**Hand-over after the customer visit**

The customer runs a chain of optician's shops and wants flip-up clip-on sunglasses. They are for people who wear prescription spectacles, drive or fish, and don't want a second prescription pair. Indoors the wearer lifts the dark lenses clear of the line of sight and leaves the clip-on in place.

Volume is 200,000 a year. The customer will pay no more than €2.50 each, assembled, at the factory gate.

What it must fit:
- Spectacles of many makes, 1 to 6 mm thick where they are gripped. The shops won't stock a version per frame.
- Spectacle lenses up to 52 mm wide and 36 mm high (boxed), 16 to 20 mm apart.
- Rims that stand up to 1 mm proud of the front of the spectacle lens.

What it must do:
- Go on and come off with one hand. Many buyers are over 60, so no more than 10 N of finger force.
- Leave no marks: nothing hard may touch the spectacle lenses.
- Stay on when the head is bowed or jolted. It should carry five times its own weight without slipping.
- Keep the dark lenses where the wearer puts them, down or up, against at least twice the torque of their own weight.
- Cut glare from road and water. The lenses must be polarized, filter category 3 to ISO 12312-1, and block ultraviolet to 400 nm.

Limits:
- 12 g at most. Heavier samples slid the spectacles down the nose.
- 145 mm wide at most, so that it doesn't stick out past the temples.
- It will meet sweat and sun cream daily.

Processes and suppliers are open.

---

## What the brief asks in forces

- **Grip.** Five times 12 g is 5 × 0.012 × 9.81 = 0.59 N. With friction of 0.3 on both faces of the spectacle lens, the clamp must press with 0.59 / (2 × 0.3) = 1.0 N, and do so on the thinnest spectacles.
- **Flip.** Two lenses of 21 cm² in 1 mm plastic weigh 5.5 g, with their centre about 21 mm below the hinge. Held level they pull with 0.0055 × 9.81 × 21 = 1.1 N mm, or 1.2 N mm with their carrier. The hinge should hold 2.4 N mm.
- **Hand.** The 10 N limit caps the clamp's springs at full opening.

## Layout: rimless lenses, one clip over the nose

| Choice | Taken | Alternative, and why it loses |
|---|---|---|
| Lens support | Two rivets per lens on a wire bridge | 1.5 mm steel eyewires: 340 mm × 1.77 mm² × 0.0079 g/mm³ = 4.8 g, which takes 9 g to nearly 14 g |
| Lens | 1 mm polarizing triacetate sheet, cut and bent | 2 mm glass: 21 cm² × 0.2 cm × 2.5 = 10.5 g each. Lenses moulded round a film need a film insert in every shot, which €2.50 doesn't allow |
| Grip | Two sprung jaws beside the nose | Hooks at the lens corners fit one frame shape |
| Clamp force | Steel torsion springs | A nylon spring arm, 12 mm long and 3 mm wide, must be about 0.4 mm thick to bend 6 mm at 2.5 % strain. It then presses with only 0.25 N |
| Holding the flip | Spring clip on flats | A friction hinge on a 1.5 mm shaft needs 2.4 / (0.2 × 0.75) = 16 N of constant squeeze on plastic, which creeps |

Each lens is 59 × 42 mm with 14 mm between them, so the width is 132 mm.

## A clamp for 1 to 6 mm

The base carries two fixed jaws with soft pads, in front of the spectacles. Behind them, a 1.4 mm wire turns in the base and brings two soft caps forward. The caps touch 11.6 mm below the wire's axis. A thumb lever welded to the wire opens it by 42°, which gives about 7.6 mm between cap and pad. The lever then lands on a rib, so the springs can't be overwound.

Each arm goes back over the rim before it slopes forward to its cap. The caps end in domes, so contact stays on the pad as the angle changes.

Each spring is 0.6 mm wire on a 3.8 mm mean diameter with 6.4 turns. Its rate is 193,000 × 0.6⁴ / (64 × 3.8 × 6.4) = 16 N mm/rad, or 0.28 N mm per degree. Two springs wound 36° at rest give 20 N mm, and 20 / 11.6 = 1.7 N when shut. On 1 mm spectacles this is about 2.0 N. On 6 mm the wire stands 31° further open with a lever of 9.9 mm, which gives 2 × 67 × 0.28 / 9.9 = 3.8 N.

The pads bear from 10 mm below the caps' contact to 5 mm above it. On 1 mm spectacles that holds the clip against rocking with 2.0 × 10 = 20 N mm one way and 2.0 × 5 = 10 N mm the other. Pads that reached only 3.3 mm down would hold 6.6 N mm, and a jolt with the lenses up gives 8.9 from the lenses alone.

At full opening the pair is wound 78° and gives 44 N mm. Pushed at the middle of the tab, 7.9 mm from the axis, that is 5.6 N; at the tab's foot, 6 mm away, it is 7.3 N. Stress is 1.13 × 32 × 22 / (π × 0.6³) = about 1,170 MPa, some 0.6 of this wire's strength.

The coils need an arbor or they cock. The lever's curl round the wire provides it: 2.8 mm outside, in a 3.2 mm bore.

## A flip that clicks

The bridge is one 1.5 mm wire. Its middle has three flats, 0.6 mm from the axis, for down, level and upright. A bent strip clip presses on whichever flat faces back. To turn, a corner must spread the clip by 0.75 − 0.6 = 0.15 mm.

The flats are 9.4 mm long and the clip's tongue 7 mm, so side play can't put the tongue on the round part. Round journals outside the flats run in the base, which keeps the shaft in by itself; the clip only indexes. Down, the arms rest on the crossbar's face. Upright, they rest in cradles in the base's ears.

## Pieces and how they are made

| Piece | Material | Process | What it asks of the shape |
|---|---|---|---|
| Base | PA6, black | Injection moulded front to back, one slide from below | Snaps moulded in, draft on deep walls |
| Hinge clip | 301 spring strip, 0.15 mm | Progressive die, blackened | Bend radii of 4 thicknesses or more |
| Lens bridge | 304 wire, half hard | Bent, ends pressed and pierced, flats ground, blackened | One bend radius |
| Lenses | Triacetate (acetate) laminate, hard-coated | Cut, bent hot, then pierced | One thickness, single curve |
| Rivets (4) | Brass C260, painted | Cold headed, tail rolled over | Hollow only behind the tab |
| Wire jaw | 304 wire, quarter hard | Wire bender, blackened | Four bends of one radius |
| Thumb lever | 304 sheet, 0.7 mm | Progressive die, laser welded | Open curl, closed on the wire |
| Springs (2) | 301 spring wire | Coiled left and right hand | Wound tighter in use |
| Caps, pads (2 + 2) | Silicone | Compression moulded | Pockets smaller than what they grip |

PA6 suits the snaps and resists sun cream, which can crack ABS. Stainless steel covers the sweat. The price rules out screws: everything on the base snaps or stretches into place. The laminate is bought polarized and coated, and both lenses are cut the same way along the roll so that their axes agree.

## Putting it together

1. Slide a spring onto the bent wire from each tip. Close the lever's curl between them, weld it, and slide the springs onto the curl. Blacken all four together, then add the caps.
2. Rivet the lenses to the bridge from the front.
3. Stretch the pads over the fixed jaws.
4. Push the clamp in from behind, spring feet in their grooves, until the wire snaps in.
5. Press the bridge in from above with the lenses a little raised.
6. Push the hinge clip down until it hooks under its catch.

## Check against the brief

| Target | Verdict |
|---|---|
| Cover 52 × 36 mm, 16–20 mm apart | Met by boxed size, 59 × 42 mm; corners to be tried on frames |
| Width 145 mm | Met, 132 mm |
| Mass 12 g | Met, 9 g |
| Spectacles 1–6 mm thick | Met, 7.6 mm opening |
| Rims 1 mm proud | Met on nearly flat spectacles: pads stand 1.5 mm behind the crossbar, 1.4 mm behind the lenses' temple edges; strongly curved ones to be tried |
| Nothing hard on the lenses | Met: silicone on both sides; at 6 mm the cap's mouth is still 1.1 mm off the lens |
| Five times its weight | Slipping: met when dry, at 2.0 N against 1.0 N needed. Rocking with the lenses up: met narrowly on paper, with no margin for weak springs. Five times their weight, 33 mm above the caps, gives 5 × 0.0055 × 9.81 × 33 = 8.9 N mm, and the other 3.5 g, about 13 mm above the caps, add 5 × 0.0035 × 9.81 × 13 = 2.2, together 11. A backward jolt also presses the pads with 5 × 0.009 × 9.81 = 0.44 N more, so they hold (2.0 + 0.44) × 5 = 12 N mm; a forward one leaves (2.0 − 0.44) × 10 = 16. Springs a tenth weak would leave only (1.8 + 0.44) × 5 = 11 against the backward one, so they must be wound further at rest, or the pads reach higher. Wet friction, and rocking under a jolt with the lenses up, to be tested |
| One hand, finger force 10 N | Force met, 7.3 N at worst before friction; one-handed use to be tried with wearers |
| Flip holds twice the weight | Missed: an estimated 2.2 N mm against sagging is 1.8 times; friction should lift it to about 2.7. The weakest clips, at 1.3 N mm before friction, hold only 1.1 times. Needs the stronger clip described below, then a test |
| Polarized, category 3, UV to 400 nm | Stock specified at 15 %; to be tested |
| Sweat and sun cream | To be tested |
| €2.50 | Not costed; quotes at 200,000 a year are needed before release |

Weak spots, all still open:
- The hinge clip's preload may scatter by some 40 %, which could leave only about 1.3 N mm plus friction. Raised lenses could then drop before a driver's eyes, so the clip must press 2.4 / 1.3 = 1.85 times as hard; the strip and bend for that have to be worked out. The model below still has the weaker clip, and can't be released until it is changed.
- Working the flip takes an estimated 4 to 6 N mm. Lowering the lenses by their raised edge, 42 mm above the hinge and 54 mm above the caps, turns 6 N mm into 6 × 54 / 42 = 7.7 N mm at the caps; a stronger hinge clip makes it 7.7 × 1.85 = 14 N mm. The push, 6 × 1.85 / 42 = 0.26 N, also comes off the pads, so they must bear over 14 / (2.0 − 0.26) = 8 mm below the caps' contact, and they reach 10 mm. Raising the lenses from level, by an edge 47 mm in front of the caps, tips the clip the other way: with the stronger hinge clip that is up to 6 × 1.85 × 47 / 42 = 12 N mm against 10. So that clip must also turn at 10 × 42 / 47 = 8.9 N mm or less, or the pads must reach higher. Whether shallow spectacle lenses and deep rims leave room for the pads, and whether the stiffest hinge clips still turn without tipping it, have to be tried on frames.
- A thin rimless lens gives from about 3 N at its tip, and the bridge wire bends from about 4 N on a lens held against its stops. Both are estimates. The wire can be bent back; sturdier parts would cost mass. The customer has to be asked what push the lenses must stand, and the lens's thickness and the wire sized for it.

design.py (build123d, millimetres) builds the pieces and their assembly, and ends with product, the parts list, where each made piece names the folder of its shop programs. Its other words: bodies: what moves as one, the first standing still; joins: how the copies of a body hold; joints: a tree, each at 0 in the pose drawn; holds_by: the pair that keeps a setting, or hand, or load; flexible: thin and springy; stops: copies that meet at the end of a range; springs: their two ends; order: each copy with the way it comes from, and how far; show: about six seconds of the product at work; stands: false if it is held, hung or bolted down; set: formed after fitting; along: threaded on before the wire is fixed; bends: pressed aside as the other moves; yearly: how many are made in a year; spec: the ratings, loads, sizes and flows of such a product; turn: leaves its place by turning; aside: pushed off its place meanwhile.

FILE: design.py
"""Rimless flip-up clip-on sunglasses: a sprung wire jaw grips the spectacles, a spring clip indexes the lenses."""
from math import cos, pi, radians, sin, tan

from build123d import *


DRAFT = 1

# Lens: the right one's outline as (x, z), from the top round the temple side to the nose
LENS_OUTLINE = [(42.1, 41.9), (51.7, 41.2), (58.1, 39.9), (62.9, 37.6), (65.9, 25.1), (64.4, 14.4), (60.8, 6), (51.7, 1),
                (40.9, 0), (25.7, 1.2), (15.2, 5.7), (10.7, 13), (7.7, 24.2), (7.1, 29.2), (8.4, 36.7), (15.8, 40.2),
                (25.8, 41.5)]
LENS_T, LENS_R = 1, 350
LENS_FLAT_X = 13  # flat over the bridge tab, then curved about an upright axis only
LENS_STOCK = "polarizing TAC laminate, grey, category 3 (15 %), UV400, hard-coated both sides, absorbing axis along the roll"

# Rivets: semi-tubular; as set, their shanks fill the holes of lens and tab
RIVETS = [(10.25, 33), (10.9, 28)]
HEAD_D, HEAD_H, HEAD_RIM = 2.5, 0.9, 0.2
RIVET_D, RIVET_PLAY, RIVET_BORE, ROLL_R = 1.3, 0.04, 0.8, 0.3

# Lens bridge: a wire that turns about the line y = 0, z = FLIP_Z
FLIP_Z, SHAFT_D, ARM_R = 42.5, 1.5, 3
FLIP_ANGLE = 180
FLAT = 0.6  # axis to each detent flat
FLAT_L = 9.4  # the clip's tongue stays on the flats at any side play of bridge and clip
TAB_T, TAB_W, TAB_FLARE = 0.4 * SHAFT_D, 1.96 * SHAFT_D, 1.2 * SHAFT_D  # the wire's ends, pressed flat
TAB_L, TAB_END = 11.5, 2
LENS_Y = -SHAFT_D / 2
GRIP_Y = LENS_Y - LENS_T  # under the rivet heads
ARM_TOP, ARM_LOW = (Vector(x, 0, z) for x, z in RIVETS)
ARM_WAY = (ARM_LOW - ARM_TOP).normalized()
ARM_CORNER, ARM_END = ARM_TOP + ARM_WAY * ((FLIP_Z - ARM_TOP.Z) / ARM_WAY.Z), ARM_LOW + ARM_WAY * TAB_END
ARM_ANGLE = ARM_WAY.get_angle(Vector(1, 0, 0))
BEND_X = ARM_CORNER.X - ARM_R * tan(radians(ARM_ANGLE / 2))

# Base: parted at its face, on which the bridge's arms stop
FACE_Y = SHAFT_D / 2
PLAY = 0.2
BAR_W, BAR_Z0, BAR_Z1, ARCH_W, ARCH_Z0, ARCH_Z1 = 43.4, 38.3, 41.2, 13.2, 38.6, 38.9
BAR_T, ROOT_R = 2.4, 0.3
BACK_Y = FACE_Y + BAR_T
JOURNAL_R = (SHAFT_D + PLAY) / 2
LEDGE_W, LEDGE_Z0, LEDGE_Z1, LEDGE_BEVEL = 14.4, 39.5, FLIP_Z - JOURNAL_R, 0.6
POST_X, POST_Z = 5.7, 45.4
POST_Y, LEDGE_Y = -2.4, -4.2  # their fronts
BEAD, BEAD_H, RELIEF = 0.35, 0.9, 0.25  # the shaft snaps in between the posts' beads and the ears
STOP_Y, STOP_H = 0.35, 2.2  # the ears' heads stand forward, to cradle the raised arms
MOUTH_Y = STOP_Y - SHAFT_D  # front of the shaft's way in
WELL_W, WELL_Y0, WELL_Y1 = 7.4, POST_Y - 1, 1.7  # takes both tongues of the hinge clip
CATCH_T, CATCH_Z, CATCH_RAMP = 1.5, 39.9, 1.1  # bar across the well
CHEEK_X0, CHEEK_X1, CHEEK_BEVEL = 6.5, 6.3, 0.5  # at its foot and its top
EAR_X0, EAR_X1, EAR_Z = 6.7, 8.7, 45.7
LUG_X, LUG_Z = 11.5, 43.1
LIP_H, LIP_L = 0.1, 1.9  # the hook behind the wire, from its axis
FINGER_X0, FINGER_X1, FINGER_T = 9.7, 12.7, 1
GROOVE_W, GROOVE_Y = 2, 1.9
JAW_X, JAW_Z, JAW_ROOT, JAW_KNEE = 14.6, 20.3, (11.4, 14.2), 35.3  # the pad bears from 10 below the caps' contact to 5 above
JAW_W, JAW_T, JAW_LAP = 1.8, 3.2, 1  # under the pad
BARB, BARB_H = 0.3, 1.2  # keeps the pad on

# Hinge clip: its front tongue hooks under the catch, its rear tongue presses the shaft forward into the posts
CLIP_GAP = 0.25  # to the cheeks and the ledge
CLIP_W, CLIP_R, CLIP_Z = 2 * (POST_X - CLIP_GAP), 1, LEDGE_Z1 + CLIP_GAP
CLIP_T, CLIP_FREE = 0.15, 3.5  # strip, and degrees that each leg is bent further than it sits
CLIP_Y = FLAT - 0.05  # the rear tongue presses into the shaft's flat
CLIP_TONGUE_W, CLIP_REAR_Z = WELL_W - 2 * PLAY, FLIP_Z + JOURNAL_R + PLAY
END_R, HOOK_ANGLE, HOOK_L = 4 * CLIP_T, 60, 0.35
FLARE_Z, FLARE_ANGLE, FLARE_L = 41.1, 25, 0.8  # leads the rear tongue over the shaft

# Thumb lever: heights are measured along it from the axis of the jaw's wire
WIRE_D = 1.4
LEVER_T, LEAN, JAW_ANGLE = 0.7, 10, 42  # sheet, forward lean at rest, opening
CURL, OPEN_CURL = 240, 90  # degrees round the wire, closed and as stamped
CURL_D, CURL_W, CURL_H = WIRE_D + 2 * LEVER_T, 2 * EAR_X0 - PLAY, LEVER_T  # the springs' arbor, from ear to ear
LIP = radians(CURL - OPEN_CURL) * (WIRE_D + LEVER_T) / 2
TONGUE_W, SHOULDER_W, SHOULDER_H0, SHOULDER_H1 = 3.2, 11.4, 2.8, 3.7
THUMB_W, THUMB_L, KNEE_H = 9.4, 3.8, 5.2
KNEE_ANGLE, KNEE_R = 30, 1.5

# Wire jaw: each arm goes back over the spectacles' rim, then slopes forward to its pad, a third of the way down
WIRE_R, WIRE_X, PIVOT_Z = 2.8, 16.2, 41.9
PIVOT_Y, ELBOW_BACK, ELBOW_Z, TIP_Z, TIP_BEVEL = 6.2, 6.8, 38.2, 30.3, 0.2
SEAT_R = (WIRE_D + PLAY) / 2

# Caps and pads: the pads stand 1.5 behind the crossbar, which leaves room for a rim
SOFT_TIGHT, CAP_D, CAP_DEPTH, PAD_WALL = 0.2, 3.2, 7, 0.8
PAD_W, PAD_T = JAW_W + BARB - SOFT_TIGHT + 2 * PAD_WALL, JAW_T - SOFT_TIGHT + 2 * PAD_WALL
PAD_Y, PAD_DEPTH = FACE_Y + JAW_T / 2, JAW_KNEE - JAW_Z
WIRE_ARM = [(WIRE_X, PIVOT_Y, PIVOT_Z), (WIRE_X, PIVOT_Y + ELBOW_BACK, ELBOW_Z), (JAW_X, PAD_Y + (PAD_T + CAP_D) / 2, TIP_Z)]
WIRE_CORNERS = [Vector(-x, y, z) for x, y, z in WIRE_ARM[::-1]] + [Vector(p) for p in WIRE_ARM]
TIPS = [Plane(WIRE_CORNERS[tip], z_dir=WIRE_CORNERS[elbow] - WIRE_CORNERS[tip]) for tip, elbow in ((0, 1), (-1, -2))]

# Torsion springs: they slide round the finished jaw's bends onto the lever's curl; their legs push the coils up and forward
SPRING_D, COIL_R, COIL_PITCH, COIL_X, COIL_TURNS, SPRING_FREE = 0.6, 1.9, 0.62, 6.2, 6, 36
FOOT_L, TOE_L, TOE_R, TOE_ANGLE = 4.1, 0.8, 1.2, 50  # foot on the base; shin and toe to the lever
COIL_AT = Vector(COIL_X, 0, COIL_R - (SPRING_D + CURL_D) / 2).rotate(Axis.X, 45)
COIL_ANGLE = COIL_TURNS * 360 + 90 + LEAN + TOE_ANGLE
COIL_L = COIL_PITCH * COIL_ANGLE / 360
TOE_LEAD = TOE_R * tan(radians(TOE_ANGLE / 2))
TOE_BACK = (WIRE_D - SPRING_D) / 2 - COIL_AT.rotate(Axis.X, -LEAN).Y  # from the coil's axis, square to the lever
SHIN_L = (COIL_R * cos(radians(TOE_ANGLE)) - TOE_BACK) / sin(radians(TOE_ANGLE)) - TOE_LEAD
FOOT = COIL_AT + (0, -FOOT_L, -COIL_R)
ANKLE = COIL_AT + Vector(-COIL_L, COIL_R, SHIN_L + TOE_LEAD).rotate(Axis.X, LEAN + TOE_ANGLE)
TOE = ANKLE + Vector(0, 0, TOE_LEAD + TOE_L).rotate(Axis.X, LEAN)
GROOVE_Z = PIVOT_Z + FOOT.Z - SPRING_D / 2

FACE = Plane.XZ.offset(-FACE_Y)
PIVOT = Pos(0, PIVOT_Y, PIVOT_Z)


def span(u0, u1, v0, v1):
    """The corners of a rectangle, from its sides."""
    return [(u0, v0), (u1, v0), (u1, v1), (u0, v1)]


def lens_outline():
    with BuildLine() as outline:
        Spline(*LENS_OUTLINE, periodic=True)
    return outline.edge()


def make_right_lens():
    with BuildPart() as lens:
        with BuildSketch(Plane.XZ):
            make_face(lens_outline())
            with Locations(*RIVETS):
                Circle(RIVET_D / 2, mode=Mode.SUBTRACT)
        extrude(amount=10, both=True)
        with BuildSketch():
            with BuildLine():
                seat = Line((0, LENS_Y), (LENS_FLAT_X, LENS_Y))
                JernArc(seat @ 1, (1, 0), LENS_R, 15)
                offset(amount=LENS_T, side=Side.RIGHT)
            make_face()
        extrude(amount=50, both=True, mode=Mode.INTERSECT)
    return lens.part


def make_left_lens():
    return mirror(make_right_lens(), Plane.YZ)


def make_rivet(rolled=True):
    """Head on z = 0, shank toward -z. Before it is set, the shank is a slip fit and ends in a plain tube of the same volume."""
    grip, bore = LENS_T + TAB_T, RIVET_BORE / 2
    r = (RIVET_D if rolled else RIVET_D - RIVET_PLAY) / 2
    with BuildPart() as rivet:
        with BuildSketch(Plane.XZ):
            with BuildLine():
                Polyline((HEAD_D / 2, HEAD_RIM), (HEAD_D / 2, 0), (r, 0), (r, -grip), (0, -grip), (0, HEAD_H))
                TangentArc((0, HEAD_H), (HEAD_D / 2, HEAD_RIM), tangent=(1, 0))
            make_face()
        revolve(axis=Axis.Z)
        with BuildSketch(Plane.XZ):
            if rolled:
                with Locations((bore + ROLL_R, -grip)):
                    Circle(ROLL_R)
                split(bisect_by=Plane.XZ.offset(grip))
            else:
                tube = (make_rivet().volume - rivet.part.volume) / (pi * (r * r - bore * bore))
                Polygon(*span(bore, r, -grip - tube, -grip), align=None)
        revolve(axis=Axis.Z)
    return rivet.part


def make_lens_bridge():
    tab = Plane(ARM_END - ARM_WAY * TAB_L, x_dir=(0, 1, 0), z_dir=ARM_WAY)
    neck = tab.offset(-TAB_FLARE)
    with BuildPart() as bridge:
        # half the shaft, bending down into an arm
        with BuildLine():
            FilletPolyline((0, 0, FLIP_Z), ARM_CORNER, neck.origin, radius=ARM_R)
        with BuildSketch(Plane.YZ), Locations((0, FLIP_Z)):
            Circle(SHAFT_D / 2)
        sweep()
        # the arm flares into the lens tab, flush with its front
        with BuildSketch(neck):
            Circle(SHAFT_D / 2)
        with BuildSketch(tab) as section, Locations((LENS_Y + TAB_T / 2, 0)):
            SlotOverall(TAB_W, TAB_T, rotation=90)
        loft()
        extrude(section.sketch, amount=TAB_L)
        with BuildSketch(Plane.XZ), Locations(*RIVETS):
            Circle(RIVET_D / 2)
        extrude(amount=SHAFT_D, both=True, mode=Mode.SUBTRACT)
        mirror(about=Plane.YZ)
        # detent flats for down, level and upright
        with BuildSketch(Plane.YZ), Locations((0, FLIP_Z)), PolarLocations(FLAT, 3, 0, 270):
            Rectangle(SHAFT_D, SHAFT_D, align=(Align.MIN, Align.CENTER))
        extrude(amount=FLAT_L / 2, both=True, mode=Mode.SUBTRACT)
    return bridge.part


def make_base():
    with BuildPart() as base:
        # ear, with a cradle for the raised arm in its head, and the lug that lengthens its hook
        with BuildSketch(FACE):
            Polygon(*span(EAR_X0, EAR_X1, LEDGE_Z0, EAR_Z), align=None)
        extrude(amount=FACE_Y - PIVOT_Y - LIP_L, taper=DRAFT)
        fillet(base.edges().group_by(Axis.Y)[-1].sort_by(Axis.Z)[-1], 1.5)
        with BuildSketch(FACE):
            Polygon(*span(EAR_X0, EAR_X1, FLIP_Z, EAR_Z), align=None)
        extrude(amount=FACE_Y - STOP_Y)
        with BuildSketch(Plane.YZ.offset(BEND_X)), Locations((0, FLIP_Z)):
            Circle(SHAFT_D / 2)
        revolve(axis=Axis((BEND_X, 0, FLIP_Z + ARM_R), (0, -1, 0)), revolution_arc=ARM_ANGLE, mode=Mode.SUBTRACT)
        with BuildSketch(Plane.XZ.offset(-PIVOT_Y - LIP_H)) as lug:
            Polygon(*span(EAR_X1 - PLAY, LUG_X, PIVOT_Z, LUG_Z), align=None)
            fillet(lug.vertices().group_by(Axis.X)[-1].sort_by(Axis.Y)[-1], 0.35)
        extrude(amount=-WIRE_D + PLAY)
        # seat for the wire, open below, with a ramp under its lip
        with BuildSketch(Plane.YZ), Locations((PIVOT_Y, PIVOT_Z)):
            Circle(SEAT_R)
            Polygon((-SEAT_R, 0), (-SEAT_R, -BAR_T), (LIP_L, -BAR_T), (LIP_L, SEAT_R), (SEAT_R + PLAY, LIP_H), (0, LIP_H), align=None)
        extrude(amount=WIRE_X, mode=Mode.SUBTRACT)
        # springy finger under the wire: it gives as the wire passes the lip
        with BuildSketch(Plane.XZ.offset(PLAY - BACK_Y)):
            Polygon(*span(FINGER_X0, FINGER_X1, PIVOT_Z - SEAT_R - FINGER_T, PIVOT_Z - SEAT_R), align=None)
        extrude(amount=BACK_Y - PIVOT_Y - LIP_L, taper=DRAFT / 2)
        # fixed jaw, with a deeper foot that is barbed at its tip
        x0, x1 = JAW_X - JAW_W / 2, JAW_X + JAW_W / 2
        with BuildSketch(FACE):
            Polygon((x0, JAW_KNEE), (x0, JAW_KNEE - JAW_LAP), (x1, JAW_KNEE - JAW_LAP), (x1, JAW_KNEE),
                    (JAW_ROOT[1], ARCH_Z1), (JAW_ROOT[0], ARCH_Z1), align=None)
        extrude(amount=-BAR_T, taper=DRAFT)
        with BuildSketch(FACE):
            Polygon(*span(x0, x1, JAW_Z, JAW_KNEE), align=None)
            Polygon((x0, JAW_Z), (x1, JAW_Z), (x1 + BARB, JAW_Z + BARB_H), (x0 - BARB, JAW_Z + BARB_H), align=None)
        extrude(amount=-JAW_T, taper=DRAFT)
        # post in front of the journal, ending in a bevelled cheek
        with BuildSketch(Plane.YZ.offset(WELL_W / 2)) as post:
            Polygon(*span(POST_Y, 0, LEDGE_Z1 - PLAY, POST_Z), align=None)
            fillet(post.vertices().group_by(Axis.Y)[-1].sort_by(Axis.X)[0], CLIP_R)
        extrude(amount=POST_X - WELL_W / 2)
        with BuildSketch(Plane.YZ.offset(POST_X)) as inner:
            Polygon(*span(POST_Y - CLIP_T, 0, LEDGE_Z1 - PLAY, POST_Z + CLIP_T), align=None)
            fillet(inner.vertices().group_by(Axis.Y)[-1].sort_by(Axis.X)[0], CLIP_R + CLIP_T)
        with BuildSketch(Plane((CHEEK_X0, 0, FLIP_Z), (0, 1, 0), (POST_Z - FLIP_Z, 0, CHEEK_X0 - CHEEK_X1))) as outer:
            Polygon(*span(POST_Y + CHEEK_BEVEL, 0, -JOURNAL_R - PLAY, POST_Z - FLIP_Z - PLAY), align=None)
            fillet(outer.vertices().group_by(Axis.Y)[-1].sort_by(Axis.X)[0], 0.5)
        loft()
        mirror(about=Plane.YZ)
        # crossbar, arched over the spectacles' bridge and raised between the ears
        with BuildSketch(FACE) as bar:
            Polygon(*span(-BAR_W / 2, BAR_W / 2, BAR_Z0, BAR_Z1), align=None)
            fillet(bar.vertices(), 0.5)
            Polygon(*span(-LEDGE_W / 2, LEDGE_W / 2, BAR_Z1, LEDGE_Z1), align=None)
            with BuildLine():
                arch = ThreePointArc((-ARCH_W / 2, ARCH_Z0), (0, ARCH_Z1), (ARCH_W / 2, ARCH_Z0))
                Polyline(arch @ 0, (-EAR_X0, BAR_Z0), (EAR_X0, BAR_Z0), arch @ 1)
            make_face(mode=Mode.SUBTRACT)
        extrude(amount=-BAR_T, taper=DRAFT)
        # rounded roots of the jaws and fingers
        roots = base.edges(Select.NEW).filter_by_position(Axis.Y, FACE_Y + PLAY, BACK_Y + PLAY)
        roots = roots.filter_by_position(Axis.Z, JAW_Z, PIVOT_Z - SEAT_R - FINGER_T + PLAY)
        fillet([edge for edge in roots if abs(edge.center().X) > FINGER_X0], ROOT_R)
        # groove for each spring's foot
        with BuildSketch(Plane.XZ.offset(-GROOVE_Y)):
            Polygon(*span(EAR_X0 - GROOVE_W, EAR_X0, GROOVE_Z, FLIP_Z), align=None)
            mirror(about=Plane.YZ)
        extrude(amount=-BAR_T, mode=Mode.SUBTRACT)
        # stop, on which the pressed lever lands
        with BuildSketch(Plane.YZ):
            Polygon(*span(WELL_Y1 - PLAY, BACK_Y, BAR_Z1, POST_Z), align=None)
            with Locations(Location((PIVOT_Y, PIVOT_Z), LEAN + JAW_ANGLE)):
                Polygon(*span(WIRE_D / 2, KNEE_H, 0, KNEE_H + 1), align=None, mode=Mode.SUBTRACT)
        extrude(amount=WELL_W / 2, both=True)
        # ledge under the shaft
        with BuildSketch(FACE) as ledge:
            Polygon(*span(-LEDGE_W / 2, LEDGE_W / 2, LEDGE_Z0, LEDGE_Z1), align=None)
            fillet(ledge.vertices().group_by(Axis.Y)[-1], 0.5)
        extrude(amount=FACE_Y - LEDGE_Y, taper=DRAFT / 2)
        fillet(base.faces().sort_by(Axis.Y)[0].edges(), 0.2)
        with BuildSketch(Plane.XY), Locations((-LEDGE_W / 2, LEDGE_Y), (LEDGE_W / 2, LEDGE_Y)):
            RegularPolygon(LEDGE_BEVEL, 4)
        extrude(amount=LEDGE_Z1, mode=Mode.SUBTRACT)
        # the shaft's seat in the posts, and its way in from above
        with BuildSketch(Plane((0, 0, FLIP_Z), (0, 1, 0), (1, 0, 0))) as seat:
            top = EAR_Z - FLIP_Z + PLAY
            Polygon((0, -JOURNAL_R), (FACE_Y + RELIEF, -JOURNAL_R), (FACE_Y + RELIEF, BEAD_H), (STOP_Y, STOP_H), (STOP_Y, top),
                    (MOUTH_Y, top), (MOUTH_Y, STOP_H), (LENS_Y + BEAD, BEAD_H), (LENS_Y + BEAD, 0), align=None)
            fillet([v for v in seat.vertices() if v.X > PLAY and v.Y < top - PLAY], JOURNAL_R)
            with Locations((LENS_Y + JOURNAL_R, 0)):
                Circle(JOURNAL_R)
        extrude(amount=EAR_X1, both=True, mode=Mode.SUBTRACT)
        # well between the posts, its mouth under the ledge, and the catch across it
        with BuildSketch(Plane.YZ):
            Polygon((WELL_Y0, BAR_Z0), (WELL_Y1, BAR_Z0), (WELL_Y1, LEDGE_Z0), (WELL_Y1 - PLAY / 2, EAR_Z), (WELL_Y0, EAR_Z), align=None)
        extrude(amount=WELL_W / 2, both=True, mode=Mode.SUBTRACT)
        with BuildSketch(Plane.YZ) as mouth:
            Polygon(*span(FACE_Y, WELL_Y1, BAR_Z0, LEDGE_Z0), align=None)
            fillet(mouth.vertices().group_by(Axis.Y)[-1].sort_by(Axis.X)[-1], 2 * ROOT_R)
        extrude(amount=EAR_X0, both=True, mode=Mode.SUBTRACT)
        with BuildSketch(Plane.YZ) as catch:
            Polygon(*span(POST_Y, POST_Y + CATCH_T, CATCH_Z, LEDGE_Z1 + CATCH_RAMP), align=None)
            chamfer(catch.vertices().group_by(Axis.Y)[-1].sort_by(Axis.X)[0], CATCH_RAMP)
            fillet(catch.vertices().group_by(Axis.Y)[0].sort_by(Axis.X)[0], END_R)
        extrude(amount=WELL_W / 2, both=True)
    return base.part


def make_hinge_clip():
    with BuildPart() as clip:
        with BuildSketch(Plane.YZ):
            with BuildLine():
                band = FilletPolyline((POST_Y, CATCH_Z + END_R), (POST_Y, POST_Z), (CLIP_Y, POST_Z), (CLIP_Y, FLARE_Z), radius=CLIP_R)
                hook = JernArc(band @ 0, (0, -1), END_R, HOOK_ANGLE)
                PolarLine(hook @ 1, HOOK_L, direction=hook % 1)
                flare = JernArc(band @ 1, (0, -1), END_R + CLIP_T, FLARE_ANGLE)
                PolarLine(flare @ 1, FLARE_L, direction=flare % 1)
                offset(amount=CLIP_T, side=Side.LEFT)
            make_face()
        extrude(amount=CLIP_W / 2, both=True)
        # both legs narrow to tongues
        for top, way in ((CLIP_Z, 1), (CLIP_REAR_Z, -1)):
            with BuildSketch(Plane.XZ) as notch:
                Polygon(*span(CLIP_TONGUE_W / 2, POST_X, BAR_Z0, top), align=None)
                fillet(notch.vertices(), PLAY)
                mirror(about=Plane.YZ)
            extrude(amount=way * BAR_T * 2, mode=Mode.SUBTRACT)
    return clip.part


def make_wire_jaw():
    with BuildPart() as wire:
        with BuildLine():
            FilletPolyline(*WIRE_CORNERS, radius=WIRE_R)
        with BuildSketch(TIPS[0]):
            Circle(WIRE_D / 2)
        sweep()
        chamfer(wire.faces().filter_by(GeomType.PLANE).edges(), TIP_BEVEL)
    return wire.part

def make_thumb_lever(closed=True):
    """About the wire's axis, standing upright. Its curl is stamped open and closed on the wire."""
    half = [(CURL_W / 2, 0), (CURL_W / 2, CURL_H), (TONGUE_W / 2, CURL_H), (TONGUE_W / 2, SHOULDER_H0),
            (SHOULDER_W / 2, SHOULDER_H0), (SHOULDER_W / 2, SHOULDER_H1), (THUMB_W / 2, KNEE_H)]
    back = WIRE_D / 2 + LEVER_T
    knee = Axis((0, back + KNEE_R, KNEE_H), (-1, 0, 0))
    front = Vector(0, -1, 0).rotate(Axis.X, -KNEE_ANGLE)
    with BuildPart() as lever:
        # thumb tab with a tumbled rim
        with BuildSketch(Plane(knee.position + front * KNEE_R, (1, 0, 0), front)):
            Ellipse(THUMB_W / 2, THUMB_L)
            split(bisect_by=Plane.ZX)
        extrude(amount=LEVER_T)
        fillet(lever.edges().filter_by(GeomType.ELLIPSE), 0.2)
        # plate: its shoulders take the springs
        with BuildSketch(Plane.XZ.offset(-back)) as plate:
            Polygon(*half, *[(-x, h) for x, h in half[::-1]], align=None)
            fillet([v for v in plate.vertices() if abs(v.X) < EAR_X0 - PLAY and v.Y < KNEE_H - PLAY], LEVER_T / 2)
        ends = extrude(amount=LEVER_T).faces().sort_by(Axis.Z)
        revolve(ends[-1], knee, KNEE_ANGLE)
        # curl, which carries both coils
        revolve(ends[0], Axis((0, 0, 0), (-1, 0, 0)), CURL if closed else OPEN_CURL)
        if not closed:
            extrude(ends[0].rotate(Axis.X, -OPEN_CURL), amount=LIP)
    return lever.part


def make_right_spring():
    """About the wire's axis; wound left-handed, so that pressing the lever tightens it."""
    coil = Plane(COIL_AT, (0, 0, -1), (-1, 0, 0)) * Helix(COIL_PITCH, COIL_L, COIL_R, lefthand=True)
    with BuildPart() as spring:
        with BuildLine():
            Line(FOOT, coil @ 0)
            add(coil)
            FilletPolyline(coil @ 1, ANKLE, TOE, radius=TOE_R)
        with BuildSketch(Plane(FOOT, (1, 0, 0), (0, 1, 0))):
            Circle(SPRING_D / 2)
        sweep(is_frenet=True)
    return spring.part


def make_left_spring():
    return mirror(make_right_spring(), Plane.YZ)

def make_jaw_cap():
    """The floor of its bore and the centre of its dome lie on z = 0. The dome grips alike at any opening."""
    with BuildPart() as cap:
        Sphere(CAP_D / 2)
        with BuildSketch():
            Circle(CAP_D / 2)
        extrude(amount=CAP_DEPTH)
        with BuildSketch():
            Circle((WIRE_D - SOFT_TIGHT) / 2)
        extrude(amount=CAP_DEPTH, mode=Mode.SUBTRACT)
        chamfer(cap.edges().group_by(Axis.Z)[-1].sort_by(SortBy.RADIUS)[0], TIP_BEVEL)
    return cap.part


def make_jaw_pad():
    """The floor of its pocket lies on z = 0."""
    with BuildPart() as pad:
        with BuildSketch(Plane.XY.offset(-PAD_WALL)):
            RectangleRounded(PAD_W, PAD_T, 1)
        extrude(amount=PAD_WALL + PAD_DEPTH)
        fillet(pad.edges().group_by(Axis.Z)[0], PAD_WALL)
        with BuildSketch():
            Rectangle(JAW_W - SOFT_TIGHT, JAW_T - SOFT_TIGHT)
        extrude(amount=PAD_DEPTH, mode=Mode.SUBTRACT)
        chamfer(pad.faces().sort_by(Axis.Z)[-1].inner_wires()[0].edges(), TIP_BEVEL)
        with BuildSketch():
            Rectangle(JAW_W + 2 * BARB - SOFT_TIGHT, JAW_T - SOFT_TIGHT)
        extrude(amount=BARB_H, mode=Mode.SUBTRACT)
    return pad.part


if __name__ == "__main__":
    rivet, cap, pad = make_rivet(), make_jaw_cap(), make_jaw_pad()
    assembly = Compound(children=[
        Location() * make_base(),  # Base-1
        Location() * make_hinge_clip(),  # Hinge clip-1
        Location() * make_lens_bridge(),  # Lens bridge-1
        Location() * make_left_lens(),  # Left lens-1
        Location() * make_right_lens(),  # Right lens-1
        *[Location((side * x, GRIP_Y, z), (90, 0, 0)) * rivet for side in (-1, 1) for x, z in RIVETS],  # Rivet
        Location() * make_wire_jaw(),  # Wire jaw-1
        PIVOT * Rot(LEAN, 0, 0) * make_thumb_lever(),  # Thumb lever-1
        PIVOT * make_left_spring(),  # Left spring-1
        PIVOT * make_right_spring(),  # Right spring-1
        *[tip.location * cap for tip in TIPS],  # Jaw cap
        *[Pos(side * JAW_X, PAD_Y, JAW_Z) * pad for side in (-1, 1)],  # Jaw pad
    ])

product = {
    "name": "Flip-up clip-on sunglasses",
    "yearly": 200000,
    "pieces": {
        "Base": {"folder": "base", "material": "PA6", "finish": "black plastic"},
        "Hinge clip": {"folder": "hinge_clip", "material": "stainless spring steel 301", "finish": "blackened steel", "flexible": True},
        # the bridge's wire is drawn half hard (yield 760 MPa), not annealed
        "Lens bridge": {"folder": "lens_bridge", "material": "stainless steel 304", "finish": "blackened steel"},
        # the lenses are cut from LENS_STOCK, which is worked like acetate
        "Left lens": {"folder": "left_lens", "material": "acetate", "finish": "#3c3d40 plastic"},
        "Right lens": {"folder": "right_lens", "material": "acetate", "finish": "#3c3d40 plastic"},
        "Rivet": {"folder": "rivet", "material": "brass C260", "finish": "black paint", "set": True},
        # the wire is drawn quarter hard (yield 515 MPa), not annealed
        "Wire jaw": {"folder": "wire_jaw", "material": "stainless steel 304", "finish": "blackened steel"},
        "Thumb lever": {"folder": "thumb_lever", "material": "stainless steel 304", "finish": "blackened steel", "set": True},
        "Left spring": {"folder": "left_spring", "material": "stainless spring steel 301", "finish": "blackened steel"},
        "Right spring": {"folder": "right_spring", "material": "stainless spring steel 301", "finish": "blackened steel"},
        "Jaw cap": {"folder": "jaw_cap", "material": "silicone", "finish": "black rubber"},
        "Jaw pad": {"folder": "jaw_pad", "material": "silicone", "finish": "black rubber"},
    },
    "bodies": {
        "base": ["Base-1", "Hinge clip-1", "Jaw pad-1", "Jaw pad-2"],
        "lenses": ["Lens bridge-1", "Left lens-1", "Right lens-1", "Rivet-1", "Rivet-2", "Rivet-3", "Rivet-4"],
        "jaw": ["Wire jaw-1", "Thumb lever-1", "Jaw cap-1", "Jaw cap-2"],
    },
    "joins": [
        ["Hinge clip-1", "Base-1", "snap"],
        ["Wire jaw-1", "Base-1", "snap"],  # wire and shaft snap into their bearings, and turn there
        ["Lens bridge-1", "Base-1", "snap"],
        ["Thumb lever-1", "Wire jaw-1", "weld"],  # the curl is closed, then laser welded in the middle of its lip
        *[[f"Rivet-{n}", "Lens bridge-1", "stake"] for n in (1, 2, 3, 4)],
        *[[f"Jaw cap-{n}", "Wire jaw-1", "press"] for n in (1, 2)],  # stretched over the wire's tip
        *[[f"Jaw pad-{n}", "Base-1", "press"] for n in (1, 2)],  # stretched over the barb
    ],
    "joints": [
        {"name": "flip", "type": "hinge", "on": "base", "moves": "lenses", "at": [0, 0, FLIP_Z], "axis": [-1, 0, 0],
         "range": [0, FLIP_ANGLE], "holds_by": ["Hinge clip-1", "Lens bridge-1"]},
        {"name": "pinch", "type": "hinge", "on": "base", "moves": "jaw", "at": [0, PIVOT_Y, PIVOT_Z], "axis": [1, 0, 0],
         "range": [0, JAW_ANGLE]},
    ],
    "stops": [
        {"joint": "flip", "at": 0, "between": ["Lens bridge-1", "Base-1"]},
        {"joint": "flip", "at": FLIP_ANGLE, "between": ["Lens bridge-1", "Base-1"]},
        {"joint": "pinch", "at": 0, "between": ["Jaw cap-1", "Jaw pad-1"]},
        {"joint": "pinch", "at": JAW_ANGLE, "between": ["Thumb lever-1", "Base-1"]},
    ],
    "bends": [["Hinge clip-1", "Lens bridge-1"]],
    "springs": [{"copy": copy, "from": ["base", [side * FOOT.X, PIVOT_Y + FOOT.Y, PIVOT_Z + FOOT.Z]],
                 "to": ["jaw", [side * TOE.X, PIVOT_Y + TOE.Y, PIVOT_Z + TOE.Z]]}
                for copy, side in (("Left spring-1", -1), ("Right spring-1", 1))],
    "order": [
        {"group": "jaw", "steps": [
            {"put": ["Wire jaw-1"]},
            {"put": ["Left spring-1"], "along": "Wire jaw-1"},  # each from its own tip
            {"put": ["Right spring-1"], "along": "Wire jaw-1"},
            # the springs wait outboard until the lever is welded, and slide onto its curl; then all four are blackened as one
            {"put": ["Thumb lever-1"], "from": Vector(0, 1, 0).rotate(Axis.X, LEAN), "travel": 20,
             "aside": {"Left spring-1": [-COIL_X, 0, 0], "Right spring-1": [COIL_X, 0, 0]}},
            *[{"put": [f"Jaw cap-{n}"], "from": -tip.z_dir, "travel": 10} for n, tip in enumerate(TIPS, 1)]]},
        {"group": "lenses", "steps": [
            {"put": ["Lens bridge-1"]},
            {"put": ["Left lens-1", "Right lens-1"], "from": [0, -1, 0], "travel": 15},
            {"put": ["Rivet-1", "Rivet-2", "Rivet-3", "Rivet-4"], "from": [0, -1, 0], "travel": 10}]},
        {"put": ["Base-1"]},
        {"put": ["Jaw pad-1", "Jaw pad-2"], "from": [0, 0, -1], "travel": 20},
        {"put": ["@jaw"], "from": [0, 1, 0], "travel": 20},  # the springs' feet slide into their grooves, the wire snaps under the lips
        {"put": ["@lenses"], "turn": {"at": [0, 0, FLIP_Z], "axis": [-1, 0, 0], "angle": 20},  # a little raised, pressed in from above
         "path": [[0, RELIEF, BEAD_H], [0, MOUTH_Y + FACE_Y - RELIEF, STOP_H - BEAD_H], [0, 0, 15]]},
        {"put": ["Hinge clip-1"], "from": [0, 0, 1], "travel": 15},
    ],
    "show": [
        {"move": {"pinch": JAW_ANGLE}, "seconds": 1},
        {"move": {"pinch": 0}, "seconds": 0.8},
        {"move": {"flip": 90}, "seconds": 1.4},
        {"move": {"flip": FLIP_ANGLE}, "seconds": 1.2},
        {"move": {"flip": 0}, "seconds": 1.8},
    ],
    "stands": False,  # worn on spectacles
    "spec": {"size": [132, None, 52], "grams": 9},
}
